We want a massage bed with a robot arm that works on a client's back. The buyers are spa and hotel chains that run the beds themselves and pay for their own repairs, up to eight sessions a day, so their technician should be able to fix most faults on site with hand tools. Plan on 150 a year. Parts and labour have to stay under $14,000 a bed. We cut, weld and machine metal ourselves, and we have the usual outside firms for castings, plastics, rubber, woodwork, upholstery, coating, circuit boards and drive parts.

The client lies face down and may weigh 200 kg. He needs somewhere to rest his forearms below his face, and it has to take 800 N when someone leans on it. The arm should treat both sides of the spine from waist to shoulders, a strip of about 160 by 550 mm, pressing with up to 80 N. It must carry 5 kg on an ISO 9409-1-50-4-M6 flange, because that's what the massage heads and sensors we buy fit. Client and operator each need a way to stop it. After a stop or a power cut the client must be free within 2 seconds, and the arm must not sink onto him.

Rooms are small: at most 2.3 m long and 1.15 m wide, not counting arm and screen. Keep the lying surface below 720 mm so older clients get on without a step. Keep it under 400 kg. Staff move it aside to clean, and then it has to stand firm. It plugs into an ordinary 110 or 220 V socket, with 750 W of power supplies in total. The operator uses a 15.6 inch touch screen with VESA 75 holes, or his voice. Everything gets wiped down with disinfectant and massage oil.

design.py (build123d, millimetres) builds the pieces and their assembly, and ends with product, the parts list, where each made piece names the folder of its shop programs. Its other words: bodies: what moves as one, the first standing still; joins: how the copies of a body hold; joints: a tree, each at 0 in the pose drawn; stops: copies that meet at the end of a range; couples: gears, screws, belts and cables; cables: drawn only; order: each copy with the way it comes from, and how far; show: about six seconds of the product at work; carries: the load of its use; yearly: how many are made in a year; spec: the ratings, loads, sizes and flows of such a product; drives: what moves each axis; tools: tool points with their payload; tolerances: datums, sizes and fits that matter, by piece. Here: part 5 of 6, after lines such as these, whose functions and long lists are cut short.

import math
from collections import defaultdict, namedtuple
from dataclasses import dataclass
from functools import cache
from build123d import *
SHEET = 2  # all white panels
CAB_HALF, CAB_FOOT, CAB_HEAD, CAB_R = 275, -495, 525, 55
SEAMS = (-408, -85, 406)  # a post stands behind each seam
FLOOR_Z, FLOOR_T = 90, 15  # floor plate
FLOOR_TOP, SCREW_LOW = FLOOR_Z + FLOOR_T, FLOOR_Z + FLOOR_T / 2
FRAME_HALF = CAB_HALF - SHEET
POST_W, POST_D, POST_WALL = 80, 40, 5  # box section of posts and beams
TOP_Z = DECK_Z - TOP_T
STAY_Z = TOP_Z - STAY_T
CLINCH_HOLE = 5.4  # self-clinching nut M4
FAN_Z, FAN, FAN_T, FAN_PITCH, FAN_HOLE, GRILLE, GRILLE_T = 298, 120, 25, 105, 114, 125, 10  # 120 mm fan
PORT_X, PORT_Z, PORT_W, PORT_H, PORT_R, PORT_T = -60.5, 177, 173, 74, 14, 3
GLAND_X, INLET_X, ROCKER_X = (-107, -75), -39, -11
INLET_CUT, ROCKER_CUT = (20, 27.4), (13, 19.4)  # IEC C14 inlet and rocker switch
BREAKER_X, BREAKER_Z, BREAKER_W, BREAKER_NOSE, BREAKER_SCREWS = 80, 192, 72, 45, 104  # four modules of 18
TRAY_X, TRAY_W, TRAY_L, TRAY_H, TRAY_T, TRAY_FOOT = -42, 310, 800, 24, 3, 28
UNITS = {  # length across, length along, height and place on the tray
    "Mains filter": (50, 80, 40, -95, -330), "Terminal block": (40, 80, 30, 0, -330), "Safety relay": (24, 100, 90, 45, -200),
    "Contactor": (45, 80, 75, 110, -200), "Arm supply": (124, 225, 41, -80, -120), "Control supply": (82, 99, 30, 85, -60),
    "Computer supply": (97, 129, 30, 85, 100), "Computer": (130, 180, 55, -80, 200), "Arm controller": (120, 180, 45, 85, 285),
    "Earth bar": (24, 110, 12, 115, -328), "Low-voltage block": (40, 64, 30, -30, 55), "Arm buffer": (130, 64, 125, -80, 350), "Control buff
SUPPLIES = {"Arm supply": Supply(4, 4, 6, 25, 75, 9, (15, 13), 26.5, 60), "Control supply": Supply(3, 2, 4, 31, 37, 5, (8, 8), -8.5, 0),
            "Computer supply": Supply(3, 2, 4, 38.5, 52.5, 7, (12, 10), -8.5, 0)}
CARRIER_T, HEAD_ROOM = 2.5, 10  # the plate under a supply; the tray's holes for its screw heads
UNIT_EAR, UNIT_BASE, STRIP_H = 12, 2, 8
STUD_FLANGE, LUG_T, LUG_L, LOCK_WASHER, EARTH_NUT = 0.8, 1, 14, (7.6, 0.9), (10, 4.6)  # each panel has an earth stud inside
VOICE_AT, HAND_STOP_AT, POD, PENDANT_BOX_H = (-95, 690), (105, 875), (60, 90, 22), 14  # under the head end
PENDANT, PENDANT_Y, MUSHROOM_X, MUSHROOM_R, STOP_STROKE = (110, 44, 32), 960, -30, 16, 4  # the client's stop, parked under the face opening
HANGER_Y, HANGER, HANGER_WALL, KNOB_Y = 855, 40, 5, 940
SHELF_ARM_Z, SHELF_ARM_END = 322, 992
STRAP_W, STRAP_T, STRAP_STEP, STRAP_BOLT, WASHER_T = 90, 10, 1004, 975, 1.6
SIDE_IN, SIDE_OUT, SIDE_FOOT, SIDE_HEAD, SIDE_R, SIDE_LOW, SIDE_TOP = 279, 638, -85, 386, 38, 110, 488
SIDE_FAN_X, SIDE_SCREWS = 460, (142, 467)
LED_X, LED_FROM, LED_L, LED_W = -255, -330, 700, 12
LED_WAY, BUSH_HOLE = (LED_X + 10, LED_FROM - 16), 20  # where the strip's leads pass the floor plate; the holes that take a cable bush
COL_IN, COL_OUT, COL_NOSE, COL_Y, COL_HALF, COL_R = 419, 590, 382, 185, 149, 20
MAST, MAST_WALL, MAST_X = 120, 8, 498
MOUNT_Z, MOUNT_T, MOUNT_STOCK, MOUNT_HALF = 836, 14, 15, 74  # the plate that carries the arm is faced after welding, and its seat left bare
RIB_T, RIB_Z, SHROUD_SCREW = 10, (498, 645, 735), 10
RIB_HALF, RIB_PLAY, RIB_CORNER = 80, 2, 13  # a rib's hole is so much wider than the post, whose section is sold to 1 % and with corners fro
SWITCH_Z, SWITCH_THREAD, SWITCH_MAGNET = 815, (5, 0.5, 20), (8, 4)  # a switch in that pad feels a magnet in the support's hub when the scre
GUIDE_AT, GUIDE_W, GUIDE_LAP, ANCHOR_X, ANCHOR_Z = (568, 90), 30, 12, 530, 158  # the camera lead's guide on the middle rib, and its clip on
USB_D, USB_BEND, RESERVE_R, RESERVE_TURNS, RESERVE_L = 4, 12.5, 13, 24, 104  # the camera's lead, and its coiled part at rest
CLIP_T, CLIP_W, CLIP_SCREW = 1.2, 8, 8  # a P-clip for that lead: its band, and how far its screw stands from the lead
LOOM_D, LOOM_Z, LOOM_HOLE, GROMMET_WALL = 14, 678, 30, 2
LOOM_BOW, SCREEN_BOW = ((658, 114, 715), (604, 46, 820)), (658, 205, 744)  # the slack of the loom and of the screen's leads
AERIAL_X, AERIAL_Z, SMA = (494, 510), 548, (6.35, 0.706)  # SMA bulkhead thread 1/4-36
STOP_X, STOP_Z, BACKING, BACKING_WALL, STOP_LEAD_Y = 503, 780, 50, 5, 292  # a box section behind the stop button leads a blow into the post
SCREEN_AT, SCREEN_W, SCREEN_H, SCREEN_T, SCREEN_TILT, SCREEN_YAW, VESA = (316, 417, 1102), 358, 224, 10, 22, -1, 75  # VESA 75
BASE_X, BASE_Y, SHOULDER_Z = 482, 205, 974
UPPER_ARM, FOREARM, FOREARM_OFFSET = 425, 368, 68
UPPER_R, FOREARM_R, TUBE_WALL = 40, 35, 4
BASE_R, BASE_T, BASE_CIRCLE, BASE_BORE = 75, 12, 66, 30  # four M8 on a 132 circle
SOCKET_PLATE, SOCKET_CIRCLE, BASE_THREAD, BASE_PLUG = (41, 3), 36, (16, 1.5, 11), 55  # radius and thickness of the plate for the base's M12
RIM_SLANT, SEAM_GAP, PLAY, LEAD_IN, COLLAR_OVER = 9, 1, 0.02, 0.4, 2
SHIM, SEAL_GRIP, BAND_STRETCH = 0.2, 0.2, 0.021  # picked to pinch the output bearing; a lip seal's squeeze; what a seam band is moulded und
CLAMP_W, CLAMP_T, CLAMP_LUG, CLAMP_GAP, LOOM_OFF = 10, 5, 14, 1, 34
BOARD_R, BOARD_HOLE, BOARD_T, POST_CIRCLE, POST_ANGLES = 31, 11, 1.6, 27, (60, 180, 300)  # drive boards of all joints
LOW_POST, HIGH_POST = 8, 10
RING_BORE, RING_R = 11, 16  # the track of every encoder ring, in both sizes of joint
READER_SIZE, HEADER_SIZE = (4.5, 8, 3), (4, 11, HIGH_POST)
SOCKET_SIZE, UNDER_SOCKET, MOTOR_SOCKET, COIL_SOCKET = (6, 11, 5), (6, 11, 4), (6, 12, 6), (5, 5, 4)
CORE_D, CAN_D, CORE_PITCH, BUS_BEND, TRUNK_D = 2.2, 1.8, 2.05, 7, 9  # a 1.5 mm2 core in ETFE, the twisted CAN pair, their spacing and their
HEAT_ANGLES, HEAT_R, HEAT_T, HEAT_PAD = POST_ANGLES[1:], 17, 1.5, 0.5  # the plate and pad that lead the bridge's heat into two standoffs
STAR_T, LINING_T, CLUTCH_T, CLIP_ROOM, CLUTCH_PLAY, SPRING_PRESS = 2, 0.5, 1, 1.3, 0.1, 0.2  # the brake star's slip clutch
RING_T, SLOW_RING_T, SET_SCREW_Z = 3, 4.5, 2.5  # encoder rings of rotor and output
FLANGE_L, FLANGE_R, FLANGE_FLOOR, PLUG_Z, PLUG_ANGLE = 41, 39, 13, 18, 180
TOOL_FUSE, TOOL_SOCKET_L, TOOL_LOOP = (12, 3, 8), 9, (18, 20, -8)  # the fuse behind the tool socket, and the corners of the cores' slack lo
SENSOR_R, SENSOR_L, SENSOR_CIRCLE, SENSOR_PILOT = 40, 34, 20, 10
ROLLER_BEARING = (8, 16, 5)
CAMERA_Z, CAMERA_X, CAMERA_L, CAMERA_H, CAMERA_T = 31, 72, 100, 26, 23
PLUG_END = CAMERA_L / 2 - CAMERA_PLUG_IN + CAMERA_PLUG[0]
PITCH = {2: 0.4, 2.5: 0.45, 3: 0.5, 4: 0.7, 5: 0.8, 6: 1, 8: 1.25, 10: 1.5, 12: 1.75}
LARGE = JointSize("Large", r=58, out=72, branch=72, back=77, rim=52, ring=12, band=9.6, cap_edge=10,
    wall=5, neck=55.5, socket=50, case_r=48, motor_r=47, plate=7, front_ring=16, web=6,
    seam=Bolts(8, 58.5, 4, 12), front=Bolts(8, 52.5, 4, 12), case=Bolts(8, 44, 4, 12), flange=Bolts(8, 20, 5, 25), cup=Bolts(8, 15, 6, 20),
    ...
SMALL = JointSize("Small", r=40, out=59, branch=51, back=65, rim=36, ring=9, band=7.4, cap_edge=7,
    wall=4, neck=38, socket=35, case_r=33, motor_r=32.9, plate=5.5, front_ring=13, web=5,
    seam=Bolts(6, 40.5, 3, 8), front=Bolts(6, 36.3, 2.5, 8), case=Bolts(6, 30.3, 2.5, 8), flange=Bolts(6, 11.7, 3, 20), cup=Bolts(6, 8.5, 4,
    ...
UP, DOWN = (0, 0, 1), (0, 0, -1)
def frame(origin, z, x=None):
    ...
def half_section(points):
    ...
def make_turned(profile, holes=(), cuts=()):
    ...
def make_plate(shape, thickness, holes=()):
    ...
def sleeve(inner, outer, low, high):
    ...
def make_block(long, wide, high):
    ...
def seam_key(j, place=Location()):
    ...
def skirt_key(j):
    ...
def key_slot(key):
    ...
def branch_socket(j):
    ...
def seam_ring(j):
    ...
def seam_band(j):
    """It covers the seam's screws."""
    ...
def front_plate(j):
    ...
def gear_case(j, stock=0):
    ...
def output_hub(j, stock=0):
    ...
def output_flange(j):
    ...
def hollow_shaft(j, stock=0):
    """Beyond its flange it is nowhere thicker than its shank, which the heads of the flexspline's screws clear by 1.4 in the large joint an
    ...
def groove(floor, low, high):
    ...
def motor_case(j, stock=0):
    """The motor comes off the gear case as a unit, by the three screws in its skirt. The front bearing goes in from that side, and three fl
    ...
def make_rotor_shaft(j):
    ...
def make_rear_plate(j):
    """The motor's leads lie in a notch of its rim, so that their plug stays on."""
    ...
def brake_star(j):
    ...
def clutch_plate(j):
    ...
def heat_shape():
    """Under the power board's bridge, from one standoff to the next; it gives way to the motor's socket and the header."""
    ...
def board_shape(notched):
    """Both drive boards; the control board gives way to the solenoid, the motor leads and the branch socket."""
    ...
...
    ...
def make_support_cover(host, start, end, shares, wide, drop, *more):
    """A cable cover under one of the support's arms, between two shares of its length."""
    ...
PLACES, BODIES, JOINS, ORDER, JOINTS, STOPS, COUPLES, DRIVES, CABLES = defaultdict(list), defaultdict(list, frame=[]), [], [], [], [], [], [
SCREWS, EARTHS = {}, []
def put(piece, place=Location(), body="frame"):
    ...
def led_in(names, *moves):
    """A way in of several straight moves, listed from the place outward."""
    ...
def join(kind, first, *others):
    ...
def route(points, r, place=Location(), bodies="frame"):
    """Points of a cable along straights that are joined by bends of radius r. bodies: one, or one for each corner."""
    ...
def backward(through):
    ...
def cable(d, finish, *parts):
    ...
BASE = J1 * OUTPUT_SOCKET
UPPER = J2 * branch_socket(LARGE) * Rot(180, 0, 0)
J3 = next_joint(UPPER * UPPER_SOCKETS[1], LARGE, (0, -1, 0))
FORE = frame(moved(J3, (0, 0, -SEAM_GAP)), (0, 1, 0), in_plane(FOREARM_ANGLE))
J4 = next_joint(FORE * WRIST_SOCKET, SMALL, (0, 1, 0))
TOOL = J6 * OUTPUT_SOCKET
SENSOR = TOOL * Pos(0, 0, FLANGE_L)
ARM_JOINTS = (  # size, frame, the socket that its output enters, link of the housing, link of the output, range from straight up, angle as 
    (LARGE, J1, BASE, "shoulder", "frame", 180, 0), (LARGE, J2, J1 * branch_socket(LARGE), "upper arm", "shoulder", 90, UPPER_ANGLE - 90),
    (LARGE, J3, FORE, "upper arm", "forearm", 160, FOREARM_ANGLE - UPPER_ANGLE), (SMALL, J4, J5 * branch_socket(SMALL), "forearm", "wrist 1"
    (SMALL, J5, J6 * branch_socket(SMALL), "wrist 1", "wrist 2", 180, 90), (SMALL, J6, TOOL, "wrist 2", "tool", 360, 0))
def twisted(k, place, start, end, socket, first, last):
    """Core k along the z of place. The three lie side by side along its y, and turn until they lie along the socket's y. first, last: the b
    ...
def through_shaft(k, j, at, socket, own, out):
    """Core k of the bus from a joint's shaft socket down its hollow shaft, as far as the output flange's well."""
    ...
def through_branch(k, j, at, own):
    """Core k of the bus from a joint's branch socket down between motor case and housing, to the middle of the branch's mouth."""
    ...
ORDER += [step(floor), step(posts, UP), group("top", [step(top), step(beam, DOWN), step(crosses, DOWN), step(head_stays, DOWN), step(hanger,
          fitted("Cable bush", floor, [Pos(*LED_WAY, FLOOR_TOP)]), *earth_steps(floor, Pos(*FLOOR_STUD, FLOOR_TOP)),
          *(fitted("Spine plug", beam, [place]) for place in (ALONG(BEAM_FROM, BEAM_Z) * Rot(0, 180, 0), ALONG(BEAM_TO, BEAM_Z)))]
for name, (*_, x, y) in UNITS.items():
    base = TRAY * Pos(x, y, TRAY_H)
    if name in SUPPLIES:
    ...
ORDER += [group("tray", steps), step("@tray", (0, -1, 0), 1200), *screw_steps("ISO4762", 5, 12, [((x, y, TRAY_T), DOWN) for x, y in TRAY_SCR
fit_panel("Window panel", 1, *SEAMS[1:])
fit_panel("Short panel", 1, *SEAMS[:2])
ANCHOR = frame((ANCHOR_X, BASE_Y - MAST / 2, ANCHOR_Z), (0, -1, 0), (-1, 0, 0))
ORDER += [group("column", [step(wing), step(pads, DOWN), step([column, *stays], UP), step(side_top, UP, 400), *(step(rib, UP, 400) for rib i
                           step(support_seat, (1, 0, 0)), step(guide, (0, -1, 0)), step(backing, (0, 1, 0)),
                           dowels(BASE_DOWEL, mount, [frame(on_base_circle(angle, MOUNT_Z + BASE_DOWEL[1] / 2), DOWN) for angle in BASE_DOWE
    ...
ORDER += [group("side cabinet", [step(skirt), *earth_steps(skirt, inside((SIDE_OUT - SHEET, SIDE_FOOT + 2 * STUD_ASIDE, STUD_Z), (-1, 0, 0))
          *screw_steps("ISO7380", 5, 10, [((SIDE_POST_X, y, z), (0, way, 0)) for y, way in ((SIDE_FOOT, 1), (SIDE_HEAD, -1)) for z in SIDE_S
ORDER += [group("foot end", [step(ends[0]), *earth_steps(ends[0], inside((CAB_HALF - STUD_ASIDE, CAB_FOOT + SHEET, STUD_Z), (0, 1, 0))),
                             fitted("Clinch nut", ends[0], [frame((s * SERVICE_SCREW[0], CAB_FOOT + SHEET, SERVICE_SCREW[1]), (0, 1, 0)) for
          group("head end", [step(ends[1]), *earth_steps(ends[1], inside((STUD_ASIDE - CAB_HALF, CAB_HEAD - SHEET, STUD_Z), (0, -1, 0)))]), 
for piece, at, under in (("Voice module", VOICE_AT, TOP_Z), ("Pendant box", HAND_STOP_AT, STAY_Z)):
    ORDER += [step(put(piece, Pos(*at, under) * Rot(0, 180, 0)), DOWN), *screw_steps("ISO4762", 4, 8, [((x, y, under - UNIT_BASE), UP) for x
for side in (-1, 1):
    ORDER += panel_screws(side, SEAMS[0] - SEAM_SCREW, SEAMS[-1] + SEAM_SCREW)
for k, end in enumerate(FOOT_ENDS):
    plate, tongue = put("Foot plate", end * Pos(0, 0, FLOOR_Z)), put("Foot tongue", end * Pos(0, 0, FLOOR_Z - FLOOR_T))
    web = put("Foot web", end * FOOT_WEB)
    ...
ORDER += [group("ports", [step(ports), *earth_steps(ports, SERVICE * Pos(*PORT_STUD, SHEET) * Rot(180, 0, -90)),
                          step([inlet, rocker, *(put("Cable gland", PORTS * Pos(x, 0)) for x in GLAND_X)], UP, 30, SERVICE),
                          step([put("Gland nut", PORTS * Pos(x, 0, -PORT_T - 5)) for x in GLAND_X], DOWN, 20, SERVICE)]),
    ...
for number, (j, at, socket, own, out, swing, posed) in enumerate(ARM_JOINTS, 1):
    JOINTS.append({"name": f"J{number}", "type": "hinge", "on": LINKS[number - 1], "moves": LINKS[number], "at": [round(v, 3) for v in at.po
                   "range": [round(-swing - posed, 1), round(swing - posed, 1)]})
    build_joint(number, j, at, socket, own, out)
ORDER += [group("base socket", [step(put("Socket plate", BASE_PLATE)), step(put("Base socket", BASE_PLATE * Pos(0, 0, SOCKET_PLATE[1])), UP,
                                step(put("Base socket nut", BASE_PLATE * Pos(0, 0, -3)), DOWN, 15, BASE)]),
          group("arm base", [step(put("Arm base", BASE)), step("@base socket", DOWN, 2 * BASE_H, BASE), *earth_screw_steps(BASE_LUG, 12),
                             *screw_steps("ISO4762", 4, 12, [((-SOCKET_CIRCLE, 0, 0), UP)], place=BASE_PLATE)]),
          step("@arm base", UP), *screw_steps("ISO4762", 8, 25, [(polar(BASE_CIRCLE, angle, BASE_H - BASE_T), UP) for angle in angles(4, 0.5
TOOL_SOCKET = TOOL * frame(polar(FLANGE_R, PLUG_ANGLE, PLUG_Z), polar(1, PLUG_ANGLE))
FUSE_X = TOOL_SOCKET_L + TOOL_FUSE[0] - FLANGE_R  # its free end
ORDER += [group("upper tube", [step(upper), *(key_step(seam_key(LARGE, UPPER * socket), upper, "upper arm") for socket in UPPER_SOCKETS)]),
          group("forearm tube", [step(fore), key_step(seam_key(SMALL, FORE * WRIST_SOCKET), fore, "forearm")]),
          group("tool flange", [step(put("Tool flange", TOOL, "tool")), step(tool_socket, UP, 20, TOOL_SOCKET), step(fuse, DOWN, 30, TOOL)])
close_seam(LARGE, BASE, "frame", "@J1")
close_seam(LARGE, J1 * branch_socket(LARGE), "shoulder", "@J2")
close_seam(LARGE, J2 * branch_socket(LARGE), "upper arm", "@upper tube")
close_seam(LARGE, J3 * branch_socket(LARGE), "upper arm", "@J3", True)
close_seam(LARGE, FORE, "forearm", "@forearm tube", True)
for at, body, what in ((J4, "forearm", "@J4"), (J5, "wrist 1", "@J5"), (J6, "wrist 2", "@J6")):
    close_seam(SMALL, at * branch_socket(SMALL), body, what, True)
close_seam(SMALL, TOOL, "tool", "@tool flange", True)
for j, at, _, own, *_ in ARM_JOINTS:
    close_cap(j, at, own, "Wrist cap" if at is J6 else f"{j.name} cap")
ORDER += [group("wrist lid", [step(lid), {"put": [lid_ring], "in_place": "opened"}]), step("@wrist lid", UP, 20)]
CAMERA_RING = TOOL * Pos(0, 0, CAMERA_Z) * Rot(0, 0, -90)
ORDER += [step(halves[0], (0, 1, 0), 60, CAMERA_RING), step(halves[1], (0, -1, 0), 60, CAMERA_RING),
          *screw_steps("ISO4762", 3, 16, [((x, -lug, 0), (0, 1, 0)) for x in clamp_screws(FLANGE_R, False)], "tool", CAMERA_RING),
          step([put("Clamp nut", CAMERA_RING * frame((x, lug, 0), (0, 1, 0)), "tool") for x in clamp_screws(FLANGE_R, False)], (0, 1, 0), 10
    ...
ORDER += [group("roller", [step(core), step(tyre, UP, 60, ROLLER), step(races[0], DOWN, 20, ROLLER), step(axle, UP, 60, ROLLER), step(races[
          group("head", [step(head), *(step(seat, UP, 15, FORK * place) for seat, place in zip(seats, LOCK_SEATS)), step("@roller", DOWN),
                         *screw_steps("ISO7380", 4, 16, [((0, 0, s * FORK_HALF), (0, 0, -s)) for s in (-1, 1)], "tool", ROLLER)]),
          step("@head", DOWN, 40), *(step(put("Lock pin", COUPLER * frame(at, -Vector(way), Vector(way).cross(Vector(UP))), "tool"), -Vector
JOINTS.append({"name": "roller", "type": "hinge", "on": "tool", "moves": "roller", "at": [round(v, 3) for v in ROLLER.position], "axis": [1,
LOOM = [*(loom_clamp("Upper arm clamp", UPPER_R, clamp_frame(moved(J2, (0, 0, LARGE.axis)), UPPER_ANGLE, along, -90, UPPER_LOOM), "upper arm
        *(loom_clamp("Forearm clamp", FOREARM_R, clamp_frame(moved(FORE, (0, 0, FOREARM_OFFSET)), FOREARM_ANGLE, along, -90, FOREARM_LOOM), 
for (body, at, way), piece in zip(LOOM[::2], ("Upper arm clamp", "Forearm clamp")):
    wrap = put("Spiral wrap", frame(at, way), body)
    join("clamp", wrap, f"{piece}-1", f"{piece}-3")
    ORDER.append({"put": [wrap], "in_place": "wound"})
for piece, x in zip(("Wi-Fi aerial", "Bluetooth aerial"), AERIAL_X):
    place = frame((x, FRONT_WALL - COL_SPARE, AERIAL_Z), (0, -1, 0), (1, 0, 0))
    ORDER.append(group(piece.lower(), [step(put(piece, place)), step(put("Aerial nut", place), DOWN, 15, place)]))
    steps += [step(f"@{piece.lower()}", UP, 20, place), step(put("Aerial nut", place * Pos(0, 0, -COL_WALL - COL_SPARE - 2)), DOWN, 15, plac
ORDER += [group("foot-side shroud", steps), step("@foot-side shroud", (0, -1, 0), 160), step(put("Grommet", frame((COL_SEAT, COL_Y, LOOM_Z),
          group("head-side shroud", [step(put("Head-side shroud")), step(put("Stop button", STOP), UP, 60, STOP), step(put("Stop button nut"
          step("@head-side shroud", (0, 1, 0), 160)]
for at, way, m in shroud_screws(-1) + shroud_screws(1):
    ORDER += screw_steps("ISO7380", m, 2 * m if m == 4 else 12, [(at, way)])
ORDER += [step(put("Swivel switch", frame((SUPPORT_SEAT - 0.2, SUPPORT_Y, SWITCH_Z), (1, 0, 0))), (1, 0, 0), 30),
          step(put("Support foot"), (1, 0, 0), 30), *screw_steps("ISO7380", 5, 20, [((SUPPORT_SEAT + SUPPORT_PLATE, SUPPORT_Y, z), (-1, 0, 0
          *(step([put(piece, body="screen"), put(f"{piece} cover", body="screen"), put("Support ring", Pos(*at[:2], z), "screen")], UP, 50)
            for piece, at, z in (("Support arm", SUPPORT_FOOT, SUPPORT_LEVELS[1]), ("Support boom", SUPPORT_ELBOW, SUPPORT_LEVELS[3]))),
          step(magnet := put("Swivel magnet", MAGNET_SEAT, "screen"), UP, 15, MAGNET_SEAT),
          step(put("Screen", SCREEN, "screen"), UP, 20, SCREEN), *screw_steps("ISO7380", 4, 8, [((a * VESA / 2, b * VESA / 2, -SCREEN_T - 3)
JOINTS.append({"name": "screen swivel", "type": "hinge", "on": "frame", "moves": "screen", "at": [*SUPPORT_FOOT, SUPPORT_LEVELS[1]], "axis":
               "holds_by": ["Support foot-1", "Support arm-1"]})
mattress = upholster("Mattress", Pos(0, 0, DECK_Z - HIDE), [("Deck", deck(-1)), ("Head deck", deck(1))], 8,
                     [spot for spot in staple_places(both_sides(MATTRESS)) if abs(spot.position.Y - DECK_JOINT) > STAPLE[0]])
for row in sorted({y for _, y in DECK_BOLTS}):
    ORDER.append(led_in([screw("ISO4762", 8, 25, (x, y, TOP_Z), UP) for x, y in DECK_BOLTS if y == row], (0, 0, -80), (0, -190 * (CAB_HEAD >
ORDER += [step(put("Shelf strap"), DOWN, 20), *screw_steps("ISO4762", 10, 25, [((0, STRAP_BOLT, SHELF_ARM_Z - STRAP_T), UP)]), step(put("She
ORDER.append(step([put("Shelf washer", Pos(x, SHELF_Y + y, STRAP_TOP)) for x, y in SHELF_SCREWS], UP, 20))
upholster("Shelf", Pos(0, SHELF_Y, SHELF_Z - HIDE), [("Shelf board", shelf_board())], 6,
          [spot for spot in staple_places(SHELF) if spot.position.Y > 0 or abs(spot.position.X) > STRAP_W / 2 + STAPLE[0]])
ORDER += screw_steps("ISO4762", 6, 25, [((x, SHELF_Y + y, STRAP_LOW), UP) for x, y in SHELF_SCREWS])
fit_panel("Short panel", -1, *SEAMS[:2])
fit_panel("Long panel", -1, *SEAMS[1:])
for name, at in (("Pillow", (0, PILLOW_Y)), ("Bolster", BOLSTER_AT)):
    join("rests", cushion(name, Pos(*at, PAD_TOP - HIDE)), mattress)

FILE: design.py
# ---- The client's stop: it is held in the hand, and its coiled lead reaches to either side of the mattress; between sessions its magnet parks it on the shelf's arm ----
HAND_STOP = Pos(0, PENDANT_Y, SHELF_ARM_Z + HANGER) * Rot(0, 0, -90)
MUSHROOM = HAND_STOP * Pos(MUSHROOM_X, 0, PENDANT[2])
pendant = [put("Client stop", HAND_STOP), put("Client stop button", MUSHROOM, "client stop button")]
join("magnet", pendant[0], "Shelf arm-1")
ORDER.append(led_in(pendant, (0, 0, 10), (-300, 0, 0)))
JOINTS.append({"name": "client stop", "type": "slide", "on": "frame", "moves": "client stop button", "at": list(MUSHROOM.position), "axis": list(DOWN), "range": [0, STOP_STROKE], "holds_by": pendant})
STOPS.extend({"joint": "client stop", "at": end, "between": pendant} for end in (0, STOP_STROKE))

# ======================================== Cables ========================================
# Rails: mains 110 or 220 V, 7.7 A at most: inlet, 10 A breaker with 30 mA trip, switch, filter, terminal block, three supplies.
#   Earth runs from the inlet to the earth bar, which has a lead to the tray, the filter, each supply, the floor plate, the column, each panel and the arm controller; the trunk cable takes it on to the arm's base.
#   48 V, 12.5 A from the arm supply, through the contactor and the arm controller (10 A electronic breaker, brake chopper), the trunk cable (2 x 2.5 mm2) and the base's socket (16 A)
#   to the bus, 2 x 1.5 mm2 with 15 A plugs. The bus carries the motors' power, not their phase current, and the controller plans its moves under 8 A.
#   Six power boards hang on it, each with its bridge (motor, 14 A peak) and its brake switch (solenoid). Each makes 12 V for its gate drivers and its brake, and 3.3 V for its control board,
#   which reads both encoders, the bus voltage and the bridge's temperature, and talks CAN on the bus's twisted pair.
#   The bus ends at a 0.5 A resettable fuse and the tool socket, which feeds the force sensor and reads it; the sensor terminates the CAN pair.
#   24 V, 2.2 A from the control supply, by its own terminal block: arm controller, safety relay, contactor coil, light strip, and both fans, which blow in; the air leaves under the side cabinet.
#   12 V, 8.5 A from the computer supply: computer; the screen, the camera and the voice module hang on the computer's USB.
#   A buffer lies across the 48 V rail before the contactor (600 J), and another across the 24 V rail (100 J). The first tells the controller when the mains fails or is switched off.
#   Both stop buttons lie in series in the safety relay's two channels. At a stop, or when the mains fails, the controller ends the stroke and lifts the roller 100 straight off the client in 1 s;
#   1.5 s after the stop the relay drops the contactor, and the pins fall in with the client free. Those 1.5 s take 300 J at 48 V (200 W) and 50 J at 24 V, and no massage starts before both buffers are full.
#   The screen's swivel switch goes to an input of the controller, which runs the arm only while the screen is swung aside.
#   Grey and yellow leads have several cores. The plugs on the units, the ties that hold the leads and the mains cord are left out
def terminal(name, dx=0, dy=0):
    """A place on top of a unit."""
    _, _, high, x, y = UNITS[name]
    return Vector(TRAY_X + x + dx, y + dy, FLOOR_TOP + TRAY_H + high + STRIP_H * (name == "Mains filter"))


def supply_end(name, k, out=18, aside=0):
    """From a supply's terminal k, out from under its cover."""
    end = terminal(name, end_y(name, k) + aside, 4 - UNITS[name][1] / 2) + (0, 0, CARRIER_T - 11)
    return [end, end - (0, out, 0)]


def lead(d, finish, start, level, end):
    """Up from one terminal, across at that level, and down to the other."""
    start, end = ([spot] if isinstance(spot, Vector) else spot for spot in (start, end))
    cable(d, finish, route([*start, (start[-1].X, start[-1].Y, level), (end[-1].X, end[-1].Y, level), *end[::-1]], 3.2 * d))


def behind_panel(x, z, deep):
    return Vector(x, CAB_FOOT + deep, z)


INLET_BACK, SWITCH_BACK = behind_panel(INLET_X, PORT_Z, 20 - SHEET - PORT_T), behind_panel(ROCKER_X, PORT_Z, 18 - SHEET - PORT_T)
for k, colour in enumerate(("brown plastic", "blue plastic")):
    dx, top, low = 8 * k - 4, behind_panel(BREAKER_X - 23 + 18 * k, BREAKER_Z + 41, 34), behind_panel(BREAKER_X - 23 + 18 * k, BREAKER_Z - 41, 34)
    a, b, c = INLET_BACK + (dx, 0, 6), SWITCH_BACK + (dx * 0.8, 0, -5), SWITCH_BACK + (dx * 0.8, 0, 5)
    cable(2.5, colour, route([a, (a.X, top.Y + 4 * k, a.Z), (a.X, top.Y + 4 * k, top.Z + 18 + 5 * k), (top.X, top.Y, top.Z + 18 + 5 * k), top], 8))
    cable(2.5, colour, route([low, (low.X, low.Y, low.Z - 14 - 5 * k), (b.X, low.Y, low.Z - 14 - 5 * k), (b.X, low.Y, b.Z), b], 8))
    end = terminal("Mains filter", 3 * dx, -30)
    cable(2.5, colour, route([c, (c.X, c.Y + 55 + 8 * k, c.Z), (c.X, c.Y + 55 + 8 * k, 215), (end.X, end.Y, 215), end], 8))
    lead(2.5, colour, terminal("Mains filter", 0, 20 + 10 * k), 195, terminal("Terminal block", -10, 20 + 10 * k))
    for n, name in enumerate(SUPPLIES):
        lead(2.5, colour, terminal("Terminal block", 6 + 8 * k, 30 - 12 * n), 232 + 8 * n, supply_end(name, k))
earth_ways = (terminal("Earth bar", x, 11 * k - 44) for x in (-6, 6) for k in range(9))
earth, lug_end = INLET_BACK + (0, 0, -8), Vector(TRAY_X + EARTH_AT[0], EARTH_AT[1] - LUG_L, FLOOR_TOP + TRAY_H + 2.5)
for k, start in enumerate(([earth, earth + (0, 50, 0)], [lug_end, lug_end - (0, 15, 0)], terminal("Mains filter", 0, -18), *(supply_end(name, 2) for name in SUPPLIES), terminal("Arm controller", 45, -75))):
    lead(2.5, "green plastic", start, (200 if k < 2 else 271) + 3 * k, next(earth_ways))
for k, stud in enumerate(EARTHS):
    tail, end, level = Vector(moved(stud, (0, -LUG_L, STUD_FLANGE + LUG_T + 1))), next(earth_ways), 296 + 3 * k
    turn = tail + turned(stud, (0, -12, 0))
    clear = turn + turned(stud, (0, 0, 45))
    window = [(FRAME_HALF - 50, clear.Y, level)] * (clear.X > CAB_HALF)
    cable(2.5, "green plastic", route([tail, turn, clear, (clear.X, clear.Y, level), *window, (end.X, end.Y, level), end], 8))
for k, colour in enumerate(("red plastic", "black plastic")):
    lead(4, colour, supply_end("Arm supply", 7 - 3 * k, 22), 262, terminal("Contactor", -10, -28 + 12 * k))
    lead(4, colour, terminal("Contactor", -8 + 14 * k, 28), 270, terminal("Arm controller", -8 + 14 * k, -75))
    lead(4, colour, terminal("Arm buffer", 50 - 12 * k, -20), 286 + 5 * k, terminal("Contactor", 10, -28 + 12 * k))
    lead(2.5, colour, terminal("Control buffer", 30, -20 + 10 * k), 238, terminal("Low-voltage block", -16, -20 + 10 * k))
    lead(2.5, colour, supply_end("Control supply", 4 - k), 250, terminal("Low-voltage block", 8 - 16 * k, -24))
    lead(2.5, colour, supply_end("Computer supply", 5 - 2 * k), 215, terminal("Computer", 40, -70 + 8 * k))
for start, level, end in ((terminal("Low-voltage block", 0, 26), 200, terminal("Arm controller", -45, -75)), (terminal("Low-voltage block", 0, -14), 258, terminal("Safety relay", 0, 40)),
                          (terminal("Safety relay", 0, 10), 245, terminal("Contactor", 10, 0)),
                          (terminal("Computer", 40, 70), 215, terminal("Arm controller", -45, 60)), (terminal("Safety relay", 0, 25), 255, terminal("Arm controller", -45, -55)),
                          (terminal("Arm buffer", 50, 15), 280, terminal("Arm controller", -45, 80))):
    lead(4, "grey plastic", start, level, end)
for k, colour in ((-1, "red plastic"), (1, "black plastic")):  # both fans and the light strip
    start, fan = terminal("Low-voltage block", -8 * k, -4), behind_panel(FAN / 2 - 12, FAN_Z + FAN / 2 - 20 + 2 * k, FAN_T)
    cable(2, colour, route([start, (start.X, start.Y, fan.Z), fan + (0, 60, 0), fan], 12))
    start, fan = terminal("Low-voltage block", -8 * k, 16), Vector(SIDE_FAN_X - FAN / 2 + 12, SIDE_FOOT + SHEET + FAN_T, FAN_Z + FAN / 2 - 20 + 2 * k)
    cable(2, colour, route([start, (start.X, start.Y, fan.Z), (fan.X, 10, fan.Z), fan], 12))
    start, x, level = terminal("Low-voltage block", -8 * k, 6), LED_WAY[0] + 2 * k, 290 + 2 * k
    cable(2, colour, route([start, (start.X, start.Y, level), (x, LED_WAY[1], level), (x, LED_WAY[1], FLOOR_Z - 2), (LED_X + 2 * k, LED_FROM, FLOOR_Z - 2)], 9.5))
for at, start, x, under in ((VOICE_AT, terminal("Computer", 0, 75), -53, TOP_Z), (HAND_STOP_AT, terminal("Safety relay", 0, -20), 53, STAY_Z)):
    end = Vector(at[0] + math.copysign(22, -x), at[1] - POD[1] / 2, under - 8)
    cable(4, "grey plastic", route([start, (start.X, start.Y, 420), (x, 380, 420), (x, 450, 420), (x, 495, end.Z - 8), (x, 560, end.Z - 8), end - (0, 40, 0), end], 14))


def coiled(start, end, r, turns, axis=Axis.Y):
    """A spring lead between two points of its middle, wound about that axis."""
    rise = (Vector(end) - Vector(start)) / (4 * turns)
    out = lambda n: Vector(r, 0, 0).rotate(axis, 90 * n)
    return [["frame", [round(v, 2) for v in Vector(start) + rise * n + out(n)], [round(v, 4) for v in (out(n + 1) * (math.pi / 2) + rise).normalized()]] for n in range(4 * turns + 1)]


COIL_R, COIL_TURNS = 16, 12  # 1.2 m of lead
box_end, grip_end = Vector(HAND_STOP_AT[0] - 22, HAND_STOP_AT[1] + POD[1] / 2, STAY_Z - 8), Vector(moved(HAND_STOP, (PENDANT[0] / 2, 0, PENDANT[2] / 2)))
cable(4, "yellow plastic", [["frame", list(box_end), [0, 1, 0]]], coiled(box_end + (-COIL_R, 35, -26), box_end + (-COIL_R, -60, -61), COIL_R, COIL_TURNS),
      [["frame", list(grip_end + (15, -15, 0)), [-1, 0, 0]], ["frame", list(grip_end), [0, 1, 0]]])


def up_the_column(start, level, x, y, *end):
    """From the tray through the panel's window, and up between the ribs and the shroud."""
    return [start, (start.X, start.Y, level), (260, max(min(y, 290), 10), level), (x, y, level), *end]


cable(4, "yellow plastic", route(up_the_column(terminal("Safety relay", 0, -40), 420, STOP_X, STOP_LEAD_Y, (STOP_X, STOP_LEAD_Y, STOP_Z - 10)), 14))
switch_back = SUPPORT_SEAT - 0.2 - SWITCH_THREAD[2]
x, y = switch_back - 9.3, BASE_Y + RIB_HALF + 8
cable(3, "grey plastic", route(up_the_column(terminal("Arm controller", 45, 5), 427, x, y, (x, y, SWITCH_Z), (x, SUPPORT_Y, SWITCH_Z), (switch_back, SUPPORT_Y, SWITCH_Z)), 9.2))
for k, x in enumerate(AERIAL_X):
    cable(2, "black plastic", route(up_the_column(terminal("Computer", -40, -70 + 10 * k), 380 + 6 * k, x, 80, (x, 80, AERIAL_Z), (x, FRONT_WALL + 9, AERIAL_Z)), 10))

# The trunk cable runs from the controller up the post to its plug under the base; behind the socket an earth wire leads to the base's lug.
start, socket_back = terminal("Arm controller", 40, BASE_Y - UNITS["Arm controller"][4]), BASE_H - BASE_T - BASE_THREAD[2]
cable(TRUNK_D, "orange plastic", route([start, (start.X, BASE_Y, MAST_CABLE_Z), (BASE_X, BASE_Y, MAST_CABLE_Z), (BASE_X, BASE_Y, MOUNT_Z + BASE_T - BASE_PLUG)], 30))
cable(2.5, "green plastic", route([(5, 0, socket_back), (5, 0, 25), (SOCKET_CIRCLE, LUG_L - 1, 25), (SOCKET_CIRCLE, LUG_L - 1, BASE_H - BASE_T - SOCKET_PLATE[1] - LUG_T)], 8, BASE))

# The bus has no jacket: 48 V, the CAN pair and 0 V lie loose side by side, and wind round each other in a shaft's liner as its joint turns.
# A whole turn of J6 draws in 1 mm of the outer cores, which the loop in the tool flange gives.
for k, d, colour in ((1, CORE_D, "red plastic"), (0, CAN_D, "white plastic"), (-1, CORE_D, "black plastic")):
    y, (ahead, aside, behind) = k * CORE_PITCH, TOOL_LOOP
    shafts = [through_shaft(k, *joint[:5]) for joint in ARM_JOINTS]
    branches = [through_branch(k, j, at, own) for j, at, _, own, *_ in ARM_JOINTS]
    cable(d, colour, shafts[0], route([(0, y, LARGE.ring), (0, y, socket_back)], BUS_BEND, BASE))
    cable(d, colour, branches[0], backward(shafts[1]))
    cable(d, colour, branches[1], twisted(k, UPPER * UPPER_SOCKETS[0], -40, 40 - UPPER_TUBE, J3 * branch_socket(LARGE), "upper arm", "upper arm"), backward(branches[2]))
    cable(d, colour, shafts[2], route([(0, y, 15), (0, y, FOREARM_OFFSET), (100, y, FOREARM_OFFSET)], 45, FORE, "forearm"),
          twisted(k, FORE * frame((0, 0, FOREARM_OFFSET), (1, 0, 0), DOWN), 130, FOREARM - 80, J4 * branch_socket(SMALL), "forearm", "forearm"), backward(branches[3]))
    cable(d, colour, shafts[3], backward(branches[4]))
    cable(d, colour, shafts[4], backward(branches[5]))
    loop = [(0, y), (ahead - y, y), (ahead - y, aside - y), (behind + y, aside - y), (behind + y, -y), (FUSE_X if k > 0 else FUSE_X - TOOL_FUSE[0], -y)]
    cable(d, colour, shafts[5], route([(0, y, SMALL.ring), *((*corner, PLUG_Z) for corner in loop)], BUS_BEND, TOOL, "tool"))

# The camera's lead is clipped to the post and to the camera's clamp, and slides in the loom between them. The loom is a spiral wrap, which the clamps' eyes grip;
# its lower end is tied to the screen's leads at the grommet, and its turns open as the lead pays out. Where it bends from link to link it is drawn smooth
# In the column the lead has a coiled part, which pays out 380 through the guide and draws it back. The arm takes 80 as it leans over the bed; J6 takes 45 for the 65 degrees that it turns
# at the shoulders, and 260 for a whole turn either way. The controller stores J6's count of turns
LOOM_START = [COL_OUT - 4, COL_Y - 4, LOOM_Z]
LOOM_END = ["forearm", [452, 205, 1568], [-1, -0.4, 0.1]]
clip = Vector(moved(ANCHOR, (0, 0, CLIP_T + USB_D / 2)))
low = clip + (-RESERVE_R, -RESERVE_R - 5, RESERVE_R + 7)
high, drop = low + (0, 0, RESERVE_L), (400, 130, WING_TOP + 14)
cable(USB_D, "white plastic", route(up_the_column(terminal("Computer", 25, 40), 412, *drop[:2], drop, (clip.X, clip.Y, drop[2]), clip + (0, 0, 6)), USB_BEND),
      coiled(low, high, RESERVE_R, RESERVE_TURNS, Axis((0, 0, 0), DOWN)),
      route([high + (RESERVE_R, -RESERVE_R - 5, RESERVE_R + 2), high + (RESERVE_R, -RESERVE_R - 5, 40), (*GUIDE_AT, RIB_Z[1] - 20), (*GUIDE_AT, LOOM_Z), (COL_OUT - 17, *LOOM_START[1:]), LOOM_START], USB_BEND))
cable(LOOM_D, "white plastic", [["frame", LOOM_START, [1, -0.2, 0]], ["frame", list(LOOM_BOW[0]), [0, -1, 0.35]], ["frame", list(LOOM_BOW[1]), [-0.1, -0.1, 1]], ["upper arm", [596, 66, 975], [0, 0.3, 1]], LOOM[0]])
cable(USB_D, "white plastic", LOOM[:2])
cable(LOOM_D, "white plastic", [LOOM[1], ["upper arm", [812, 205, 1250], [0.45, 0.65, 0.6]], ["forearm", [780, 238, 1355], [-0.75, 0.15, 0.65]], LOOM[2]])
cable(USB_D, "white plastic", LOOM[2:])
cable(LOOM_D, "white plastic", [LOOM[3], LOOM_END])
x, y, _ = moved(CAMERA_CLIP, (0, 0, CLIP_T + USB_D / 2))
front, dip = CAMERA_X + CAMERA_T / 2, 2 * USB_BEND + 1
cable(USB_D, "white plastic", [LOOM_END, ["wrist 1", [425, 130, 1566], [0, -1, 0]], ["wrist 1", [412, 25, 1520], [-0.2, -0.4, -1]]],
      route([(x, y, -CLIP_W), (x, y, dip), (x, front, dip), (x, front, 0), (-PLUG_END, front, 0)], USB_BEND - 0.1, CAMERA_RING, "tool"))
cable(8, "black rubber", [["tool", list(moved(TOOL_SOCKET, (0, 0, 8))), list(turned(TOOL_SOCKET, UP))], ["tool", [276, 122, 1416], [0, 0.7, -0.7]], ["tool", list(moved(SENSOR, (-9, -SENSOR_R - 6, 20))), [1, 0, 0]]])
for k in (-1, 1):  # the screen's video and power leads
    hole = Vector(COL_OUT - 4, COL_Y + 9, LOOM_Z + 3.5 * k)
    plug = moved(SCREEN, (SCREEN_W / 2 + 19, -62 + 10 * k, -SCREEN_T / 2))
    rise, x, y = MAST_X - 18, COL_OUT - 27, 108 - 4 * k
    cable(5, "black rubber", route(up_the_column(terminal("Computer", 10 * k, 40), 400 + 6 * k, rise, y, (rise, y, hole.Z), (x, y, hole.Z), (x, hole.Y, hole.Z), hole + (8, 0, 0)), 16),
                             [["frame", list(Vector(SCREEN_BOW) + (0, 5 * k, 0)), [0, 0.2, 1]], ["screen", [616 + 3 * k, 290, 801], [-0.1, 1, 0.3]], ["screen", [590, 378 + 3 * k, 816], [-0.6, 0.6, 0.2]],
                              ["screen", [495 + 6 * k, 412, 925], [-0.5, 0, 0.85]], ["screen", [445 + 5 * k, 381, 988], [-0.6, -0.7, 0.4]], ["screen", [370, 290, 1015 + 5 * k], [-0.3, -1, 0]],
                              ["screen", [322, 196, 1032 + 8 * k], [-0.9, 0, 0.3]], ["screen", list(plug), [0, 1, 0]]])

# ======================================== The pieces by name ========================================
def make_floor_plate():
    return make_plate(*floor_plate())


def make_top_plate():
    return make_plate(*top_plate())


def make_head_stay():
    return make_plate(*head_stay())


def make_foot_plate():
    return make_plate(*foot_plate())


def make_foot_tongue():
    return make_plate(*foot_tongue())


def make_foot_web():
    return make_plate(*foot_web())


def make_post():
    return make_section(post())


def make_spine():
    return make_section(spine())


def make_cross_beam():
    return make_section(cross_beam())


def make_shelf_hanger():
    return make_section(shelf_hanger())


def make_shelf_arm():
    return make_section(shelf_arm())


def make_wing_plate():
    return make_plate(*wing_plate())


def make_column_post():
    return make_section(mast())


def make_stop_backing():
    return make_section(stop_backing())


def make_castor_pad():
    return make_plate(*castor_pad())


def make_side_post():
    return make_section(side_post())


def make_column_rib():
    return make_plate(*column_rib())


def make_arm_plate():
    return make_plate(*mount_plate())


def make_support_pad():
    return make_plate(*support_pad())


def make_lead_guide():
    return make_plate(*lead_guide())


def make_window_panel():
    return make_plate(*side_panel(*SEAMS[1:], window=True))


def make_long_panel():
    return make_plate(*side_panel(*SEAMS[1:]))


def make_short_panel():
    return make_plate(*side_panel(*SEAMS[:2]))


def make_foot_end_cover():
    return make_wrap(foot_end_cover())


def make_head_end_cover():
    return make_wrap(head_end_cover())


def make_side_skirt():
    return make_wrap(side_skirt())


def make_side_lid():
    return make_plate(*side_lid())


def make_service_panel():
    return make_plate(*service_panel())


def make_port_plate():
    return make_plate(*port_plate())


def make_panel_hook():
    return make_plate(*panel_hook())


def make_equipment_tray():
    return make_hat(*tray())


def make_breaker_bracket():
    return make_hat(*breaker_bracket())


def make_arm_supply_carrier():
    return make_plate(*carrier("Arm supply"))


def make_control_supply_carrier():
    return make_plate(*carrier("Control supply"))


def make_computer_supply_carrier():
    return make_plate(*carrier("Computer supply"))


def make_foot_side_shroud():
    return make_shroud(-1)


def make_head_side_shroud():
    return make_shroud(1)


def make_deck():
    return make_plate(*deck(-1))


def make_head_deck():
    return make_plate(*deck(1))


def make_shelf_board():
    return make_plate(*shelf_board())


def make_mattress_foam():
    return make_foam("Mattress")


def make_mattress_cover():
    return make_cover("Mattress")


def make_mattress_border():
    return make_border("Mattress")


def make_face_lining():
    return make_border("Mattress", lining=True)


def make_shelf_foam():
    return make_foam("Shelf")


def make_shelf_cover():
    return make_cover("Shelf")


def make_shelf_border():
    return make_border("Shelf")


def make_pillow_foam():
    return make_foam("Pillow")


def make_pillow_cover():
    return make_cover("Pillow")


def make_pillow_end():
    return make_end_panel("Pillow")


def make_pillow_base():
    return make_plate(*cushion_base("Pillow"))


def make_pillow_zip():
    return make_zip("Pillow")


def make_bolster_foam():
    return make_foam("Bolster")


def make_bolster_cover():
    return make_cover("Bolster")


def make_bolster_end():
    return make_end_panel("Bolster")


def make_bolster_base():
    return make_plate(*cushion_base("Bolster"))


def make_bolster_zip():
    return make_zip("Bolster")


def make_large_housing():
    return make_housing(LARGE)


def make_large_cap():
    return make_cap(LARGE)


def make_large_seam_ring():
    return make_turned(*seam_ring(LARGE))


def make_large_front_plate():
    return make_turned(*front_plate(LARGE))


def make_large_gear_case():
    return make_turned(*gear_case(LARGE))


def make_large_output_flange():
    return make_turned(*output_flange(LARGE))


def make_large_motor_case():
    return make_turned(*motor_case(LARGE), [key_slot(skirt_key(LARGE))])


def make_large_rear_plate():
    return make_rear_plate(LARGE)


def make_large_output_hub():
    return make_turned(*output_hub(LARGE))


def make_large_hollow_shaft():
    return make_turned(*hollow_shaft(LARGE))


def make_large_seam_band():
    return make_turned(*seam_band(LARGE))


def make_large_rotor_shaft():
    return make_rotor_shaft(LARGE)


def make_large_brake_star():
    return make_plate(brake_star(LARGE), STAR_T)


def make_large_clutch_plate():
    return make_plate(clutch_plate(LARGE), CLUTCH_T)


def make_large_clutch_lining():
    return make_lining(LARGE)


def make_large_wave_spring():
    return make_wave_spring(LARGE)


def make_large_circlip():
    return make_circlip(LARGE)


def make_small_housing():
    return make_housing(SMALL)


def make_small_cap():
    return make_cap(SMALL)


def make_small_seam_ring():
    return make_turned(*seam_ring(SMALL))


def make_small_front_plate():
    return make_turned(*front_plate(SMALL))


def make_small_gear_case():
    return make_turned(*gear_case(SMALL))


def make_small_output_flange():
    return make_turned(*output_flange(SMALL))


def make_small_motor_case():
    return make_turned(*motor_case(SMALL), [key_slot(skirt_key(SMALL))])


def make_small_rear_plate():
    return make_rear_plate(SMALL)


def make_small_output_hub():
    return make_turned(*output_hub(SMALL))


def make_small_hollow_shaft():
    return make_turned(*hollow_shaft(SMALL))


def make_small_seam_band():
    return make_turned(*seam_band(SMALL))


def make_small_rotor_shaft():
    return make_rotor_shaft(SMALL)


def make_small_brake_star():
    return make_plate(brake_star(SMALL), STAR_T)


def make_small_clutch_plate():
    return make_plate(clutch_plate(SMALL), CLUTCH_T)


def make_small_clutch_lining():
    return make_lining(SMALL)


def make_small_wave_spring():
    return make_wave_spring(SMALL)


def make_small_circlip():
    return make_circlip(SMALL)


def make_control_board():
    return make_plate(board_shape(True), BOARD_T)


def make_power_board():
    return make_plate(board_shape(False), BOARD_T)


def make_heat_plate():
    return make_plate(heat_shape(), HEAT_T)


def make_heat_pad():
    return make_plate(heat_shape(), HEAT_PAD)


def make_arm_base():
    return make_turned(*arm_base(), [key_slot(seam_key(LARGE))])


def make_socket_plate():
    return make_plate(*socket_plate())


def make_base_socket_nut():
    return make_nut(19, 3, BASE_THREAD[0])


def make_tool_flange():
    return make_turned(*tool_flange(), [key_slot(seam_key(SMALL))])


def make_tool_fuse():
    return make_block(*TOOL_FUSE)


def make_coupler():
    return make_turned(*coupler(), [groove(*coupler_groove())])


def make_roller_core():
    return make_turned(*roller_core())


def make_roller_tyre():
    return make_tyre()


def make_roller_axle():
    return make_turned(*roller_axle())

def make_upper_arm_clamp():
    return clamp_half(UPPER_R, CLAMP_W, True)


def make_forearm_clamp():
    return clamp_half(FOREARM_R, CLAMP_W, True)


def make_camera_strap():
    return clamp_half(FLANGE_R, CLAMP_W + 2, False)


def make_camera_plate():
    return make_plate(*camera_plate())


def make_large_circular_spline():
    return make_circular_spline(LARGE)


def make_large_flexspline():
    return make_flexspline(LARGE)


def make_large_wave_generator():
    return make_wave_generator(LARGE)


def make_large_stator():
    return make_stator(LARGE)


def make_large_rotor():
    return make_rotor(LARGE)


def make_large_output_bearing_inner_ring():
    return make_roller_ring(LARGE.output_bearing, False)


def make_large_output_bearing_outer_ring():
    return make_roller_ring(LARGE.output_bearing, True)


def make_large_front_bearing_inner_ring():
    return make_ball_ring(LARGE.front_bearing, False)


def make_large_front_bearing_outer_ring():
    return make_ball_ring(LARGE.front_bearing, True)


def make_large_rear_bearing_inner_ring():
    return make_ball_ring(LARGE.rear_bearing, False)


def make_large_rear_bearing_outer_ring():
    return make_ball_ring(LARGE.rear_bearing, True)


def make_large_shaft_bearing_inner_ring():
    return make_ball_ring(LARGE.shaft_bearing, False)


def make_large_shaft_bearing_outer_ring():
    return make_ball_ring(LARGE.shaft_bearing, True)


def make_large_lip_seal():
    return make_lip_seal(LARGE)


def make_large_brake_solenoid():
    return make_solenoid(LARGE)


def make_large_brake_pin():
    return make_brake_pin(LARGE)


def make_large_retaining_ring():
    return make_retaining_ring(LARGE)


def make_large_keeper_screw():
    return make_keeper_screw(LARGE)


def make_large_output_encoder_ring():
    return make_slow_ring(LARGE)


def make_large_bearing_shim():
    return make_turned(sleeve(LARGE.seal[1] / 2 + 1, LARGE.output_bearing[1] / 2 - 0.1, 0, SHIM))


def make_small_circular_spline():
    return make_circular_spline(SMALL)


def make_small_flexspline():
    return make_flexspline(SMALL)


def make_small_wave_generator():
    return make_wave_generator(SMALL)


def make_small_stator():
    return make_stator(SMALL)


def make_small_rotor():
    return make_rotor(SMALL)


def make_small_output_bearing_inner_ring():
    return make_roller_ring(SMALL.output_bearing, False)


def make_small_output_bearing_outer_ring():
    return make_roller_ring(SMALL.output_bearing, True)


def make_small_front_bearing_inner_ring():
    return make_ball_ring(SMALL.front_bearing, False)


def make_small_front_bearing_outer_ring():
    return make_ball_ring(SMALL.front_bearing, True)


def make_small_rear_bearing_inner_ring():
    return make_ball_ring(SMALL.rear_bearing, False)


def make_small_rear_bearing_outer_ring():
    return make_ball_ring(SMALL.rear_bearing, True)


def make_small_shaft_bearing_inner_ring():
    return make_ball_ring(SMALL.shaft_bearing, False)


def make_small_shaft_bearing_outer_ring():
    return make_ball_ring(SMALL.shaft_bearing, True)


def make_small_lip_seal():
    return make_lip_seal(SMALL)


def make_small_brake_solenoid():
    return make_solenoid(SMALL)


def make_small_brake_pin():
    return make_brake_pin(SMALL)


def make_small_retaining_ring():
    return make_retaining_ring(SMALL)


def make_small_keeper_screw():
    return make_keeper_screw(SMALL)


def make_small_output_encoder_ring():
    return make_slow_ring(SMALL)


def make_small_bearing_shim():
    return make_turned(sleeve(SMALL.seal[1] / 2 + 1, SMALL.output_bearing[1] / 2 - 0.1, 0, SHIM))


def make_large_shaft_liner():
    return make_turned(sleeve(LARGE.bore - LARGE.liner, LARGE.bore - PLAY, -LARGE.web, LARGE.shaft_to))


def make_small_shaft_liner():
    return make_turned(sleeve(SMALL.bore - SMALL.liner, SMALL.bore - PLAY, -SMALL.web, SMALL.shaft_to))


def make_roller_bearing_inner_ring():
    return make_ball_ring(ROLLER_BEARING, False)


def make_roller_bearing_outer_ring():
    return make_ball_ring(ROLLER_BEARING, True)


def make_rotor_encoder_ring():
    return make_turned(sleeve(RING_BORE, RING_R, 0, RING_T))


def make_rotor_read_head():
    return make_block(*READER_SIZE)


def make_output_read_head():
    return make_block(*READER_SIZE)


def make_board_header():
    return make_block(*HEADER_SIZE)


def make_shaft_socket():
    return make_bus_socket(SOCKET_SIZE, False)


def make_branch_socket():
    return make_bus_socket(UNDER_SOCKET, True)


def make_motor_socket():
    return make_socket(*MOTOR_SOCKET, Axis.Z)


def make_brake_socket():
    return make_socket(*COIL_SOCKET, Axis.Z)


def make_short_standoff():
    return make_standoff(LOW_POST)


def make_long_standoff():
    return make_standoff(HIGH_POST)


def make_clinch_nut():
    return make_turned([(2, -0.9), (CLINCH_HOLE / 2, -0.9), (CLINCH_HOLE / 2, 0), (3.95, 0), (3.95, 2), (2, 2)])


def make_camera_screw():
    return make_turned([(0, -9.5), (0.3, -9.5), (1.45, -7.2), (1.45, 0), (2.75, 0), (2.75, 1.3), (1.8, 2.4), (0, 2.4)])


def make_light_strip():
    return make_block(LED_W, LED_L, 4)


def make_shelf_washer():
    return make_turned(sleeve(3.2, 9, 0, WASHER_T))


def make_mains_filter():
    return make_unit(*UNITS["Mains filter"][:3])


def make_terminal_block():
    return make_unit(*UNITS["Terminal block"][:3])


def make_safety_relay():
    return make_unit(*UNITS["Safety relay"][:3])


def make_contactor():
    return make_unit(*UNITS["Contactor"][:3])


def make_low_voltage_block():
    return make_unit(*UNITS["Low-voltage block"][:3])


def make_arm_buffer():
    return make_unit(*UNITS["Arm buffer"][:3])


def make_control_buffer():
    return make_unit(*UNITS["Control buffer"][:3])


def make_earth_bar():
    return make_unit(*UNITS["Earth bar"][:3])


def make_computer():
    return make_unit(*UNITS["Computer"][:3])


def make_arm_controller():
    return make_unit(*UNITS["Arm controller"][:3])


def make_arm_supply():
    return make_supply("Arm supply")


def make_arm_supply_terminal_cover():
    return make_terminal_cover("Arm supply")


def make_control_supply():
    return make_supply("Control supply")


def make_control_supply_terminal_cover():
    return make_terminal_cover("Control supply")


def make_computer_supply():
    return make_supply("Computer supply")


def make_computer_supply_terminal_cover():
    return make_terminal_cover("Computer supply")


def make_earth_stud():
    return make_turned([(0, 0), (2.75, 0), (2.75, STUD_FLANGE), (2, STUD_FLANGE), (2, 10), (0, 10)])


def make_earth_nut():
    with BuildPart() as nut:
        add(make_nut(7, EARTH_NUT[1], 4))
        revolve(half_section([(2, 0), (EARTH_NUT[0] / 2, 0), (EARTH_NUT[0] / 2, 0.8), (3.5, 1.5), (2, 1.5)]), Axis.Z)
    return nut.part


def make_spine_plug():
    return make_tube_plug(POST_W, POST_D, POST_WALL)


def make_earth_lug():
    return make_plate(panel(oblong(-4, 4, -LUG_L, 4, 3), [Cut(0, 0, 4.3)])[0], LUG_T)


def make_voice_module():
    return make_unit(*POD)


def make_pendant_box():
    return make_unit(*POD[:2], PENDANT_BOX_H)


def make_fan_grille():
    return make_grille()


def make_mains_inlet():
    return make_snap_in(INLET_CUT, 20, 14)


def make_mains_switch():
    return make_snap_in(ROCKER_CUT, 18, 0)


def make_cable_gland():
    return make_gland()


def make_gland_nut():
    return make_nut(26, 5, 20)


def make_wi_fi_aerial():
    return make_aerial()


def make_bluetooth_aerial():
    return make_aerial()


def make_aerial_nut():
    return make_nut(8, 2, SMA[0])


def make_stop_button_nut():
    return make_nut(28, 5, 22)


def make_support_boom_cover():
    return make_support_cover(make_support_boom(), *SUPPORT_BOOM, (0.17, 0.66), 26, 27, boom_cheeks())


def make_support_arm_cover():
    return make_support_cover(make_support_arm(), *SUPPORT_ARM, (0.25, 0.85), 22, 14)


def make_tee_nut_m8():
    return make_tee_nut(8)


def make_tee_nut_m6():
    return make_tee_nut(6)


def make_shelf_knob():
    return make_knob()


def thread(male, d, start, end, pitch=None):
    return {"male": male, "d": d, "pitch": pitch or PITCH[d], "from": list(start), "to": list(end)}


PIECES = {
    "Floor plate": {"folder": "floor_plate", "material": "mild steel S235", "finish": "dark grey paint"},
    "Top plate": {"folder": "top_plate", "material": "mild steel S235", "finish": "dark grey paint"},
    "Head stay": {"folder": "head_stay", "material": "mild steel S235", "finish": "dark grey paint"},
    "Foot plate": {"folder": "foot_plate", "material": "mild steel S235", "finish": "dark grey paint"},
    "Foot tongue": {"folder": "foot_tongue", "material": "mild steel S235", "finish": "dark grey paint"},
    "Foot web": {"folder": "foot_web", "material": "mild steel S235", "finish": "dark grey paint"},
    "Post": {"folder": "post", "material": "mild steel S235", "finish": "dark grey paint"},
    "Spine": {"folder": "spine", "material": "mild steel S235", "finish": "dark grey paint"},
    "Cross beam": {"folder": "cross_beam", "material": "mild steel S235", "finish": "dark grey paint"},
    "Shelf hanger": {"folder": "shelf_hanger", "material": "mild steel S235", "finish": "dark grey paint"},
    "Shelf arm": {"folder": "shelf_arm", "material": "mild steel S235", "finish": "dark grey paint"},
    "Wing plate": {"folder": "wing_plate", "material": "mild steel S235", "finish": "white paint"},
    "Column post": {"folder": "column_post", "material": "mild steel S235", "finish": "white paint"},
    "Castor pad": {"folder": "castor_pad", "material": "mild steel S235", "finish": "white paint"},
    "Side post": {"folder": "side_post", "material": "mild steel S235", "finish": "white paint"},
    "Column rib": {"folder": "column_rib", "material": "mild steel S235", "finish": "white paint"},
    "Arm plate": {"folder": "arm_plate", "material": "mild steel S235", "finish": "white paint"},
    "Shelf strap": {"folder": "shelf_strap", "material": "structural steel S355", "finish": "dark grey paint"},
    "Window panel": {"folder": "window_panel", "material": "steel DC01", "finish": "white paint"},
    "Long panel": {"folder": "long_panel", "material": "steel DC01", "finish": "white paint"},
    "Short panel": {"folder": "short_panel", "material": "steel DC01", "finish": "white paint"},
    "Foot end cover": {"folder": "foot_end_cover", "material": "steel DC01", "finish": "white paint"},
    "Head end cover": {"folder": "head_end_cover", "material": "steel DC01", "finish": "white paint"},
    "Side skirt": {"folder": "side_skirt", "material": "steel DC01", "finish": "white paint"},
    "Side lid": {"folder": "side_lid", "material": "steel DC01", "finish": "white paint"},
    "Service panel": {"folder": "service_panel", "material": "steel DC01", "finish": "white paint"},
    "Port plate": {"folder": "port_plate", "material": "steel DC01", "finish": "white paint"},
    "Panel hook": {"folder": "panel_hook", "material": "steel DC01", "finish": "white paint"},
    "Equipment tray": {"folder": "equipment_tray", "material": "galvanised steel DX51D", "finish": "zinc steel"},
    "Breaker bracket": {"folder": "breaker_bracket", "material": "galvanised steel DX51D", "finish": "zinc steel"},
    "Arm supply carrier": {"folder": "arm_supply_carrier", "material": "galvanised steel DX51D", "finish": "zinc steel"},
    "Control supply carrier": {"folder": "control_supply_carrier", "material": "galvanised steel DX51D", "finish": "zinc steel"},
    "Computer supply carrier": {"folder": "computer_supply_carrier", "material": "galvanised steel DX51D", "finish": "zinc steel"},
    "Foot cover": {"folder": "foot_cover", "material": "ABS", "finish": "white plastic"},
    "Foot-side shroud": {"folder": "foot_side_shroud", "material": "ABS", "finish": "white plastic"},
    "Head-side shroud": {"folder": "head_side_shroud", "material": "ABS", "finish": "white plastic"},
    "Deck": {"folder": "deck", "material": "plywood", "finish": "plywood"},
    "Head deck": {"folder": "head_deck", "material": "plywood", "finish": "plywood"},
    "Shelf board": {"folder": "shelf_board", "material": "plywood", "finish": "plywood"},
    "Mattress foam": {"folder": "mattress_foam", "material": "foam", "finish": "#e8dfb0 foam"},
    "Mattress cover": {"folder": "mattress_cover", "material": "leather", "finish": "#cdc4bb leather"},
    "Shelf foam": {"folder": "shelf_foam", "material": "foam", "finish": "#e8dfb0 foam"},
    "Shelf cover": {"folder": "shelf_cover", "material": "leather", "finish": "#cdc4bb leather"},
    "Pillow foam": {"folder": "pillow_foam", "material": "foam", "finish": "#e8dfb0 foam"},
    "Pillow cover": {"folder": "pillow_cover", "material": "leather", "finish": "#cdc4bb leather"},
    "Bolster foam": {"folder": "bolster_foam", "material": "foam", "finish": "#e8dfb0 foam"},
    "Bolster cover": {"folder": "bolster_cover", "material": "leather", "finish": "#cdc4bb leather"},
    "Large housing": {"folder": "large_housing", "material": "aluminium A356", "finish": "white paint"},
    "Large cap": {"folder": "large_cap", "material": "PA12", "finish": "white paint"},
    "Large seam ring": {"folder": "large_seam_ring", "material": "aluminium 6061-T6", "finish": "chrome"},
    "Large front plate": {"folder": "large_front_plate", "material": "aluminium 6061-T6", "finish": "aluminium"},
    "Large gear case": {"folder": "large_gear_case", "material": "aluminium 6061-T6", "finish": "aluminium"},
    "Large output flange": {"folder": "large_output_flange", "material": "aluminium 6061-T6", "finish": "aluminium"},
    "Large motor case": {"folder": "large_motor_case", "material": "aluminium 6061-T6", "finish": "aluminium"},
    "Large rear plate": {"folder": "large_rear_plate", "material": "aluminium 6061-T6", "finish": "aluminium"},
    "Large output hub": {"folder": "large_output_hub", "material": "steel C45", "finish": "steel"},
    "Large hollow shaft": {"folder": "large_hollow_shaft", "material": "steel C45", "finish": "steel"},
    "Large seam band": {"folder": "large_seam_band", "material": "silicone", "finish": "#b9bcc4 silicone"},
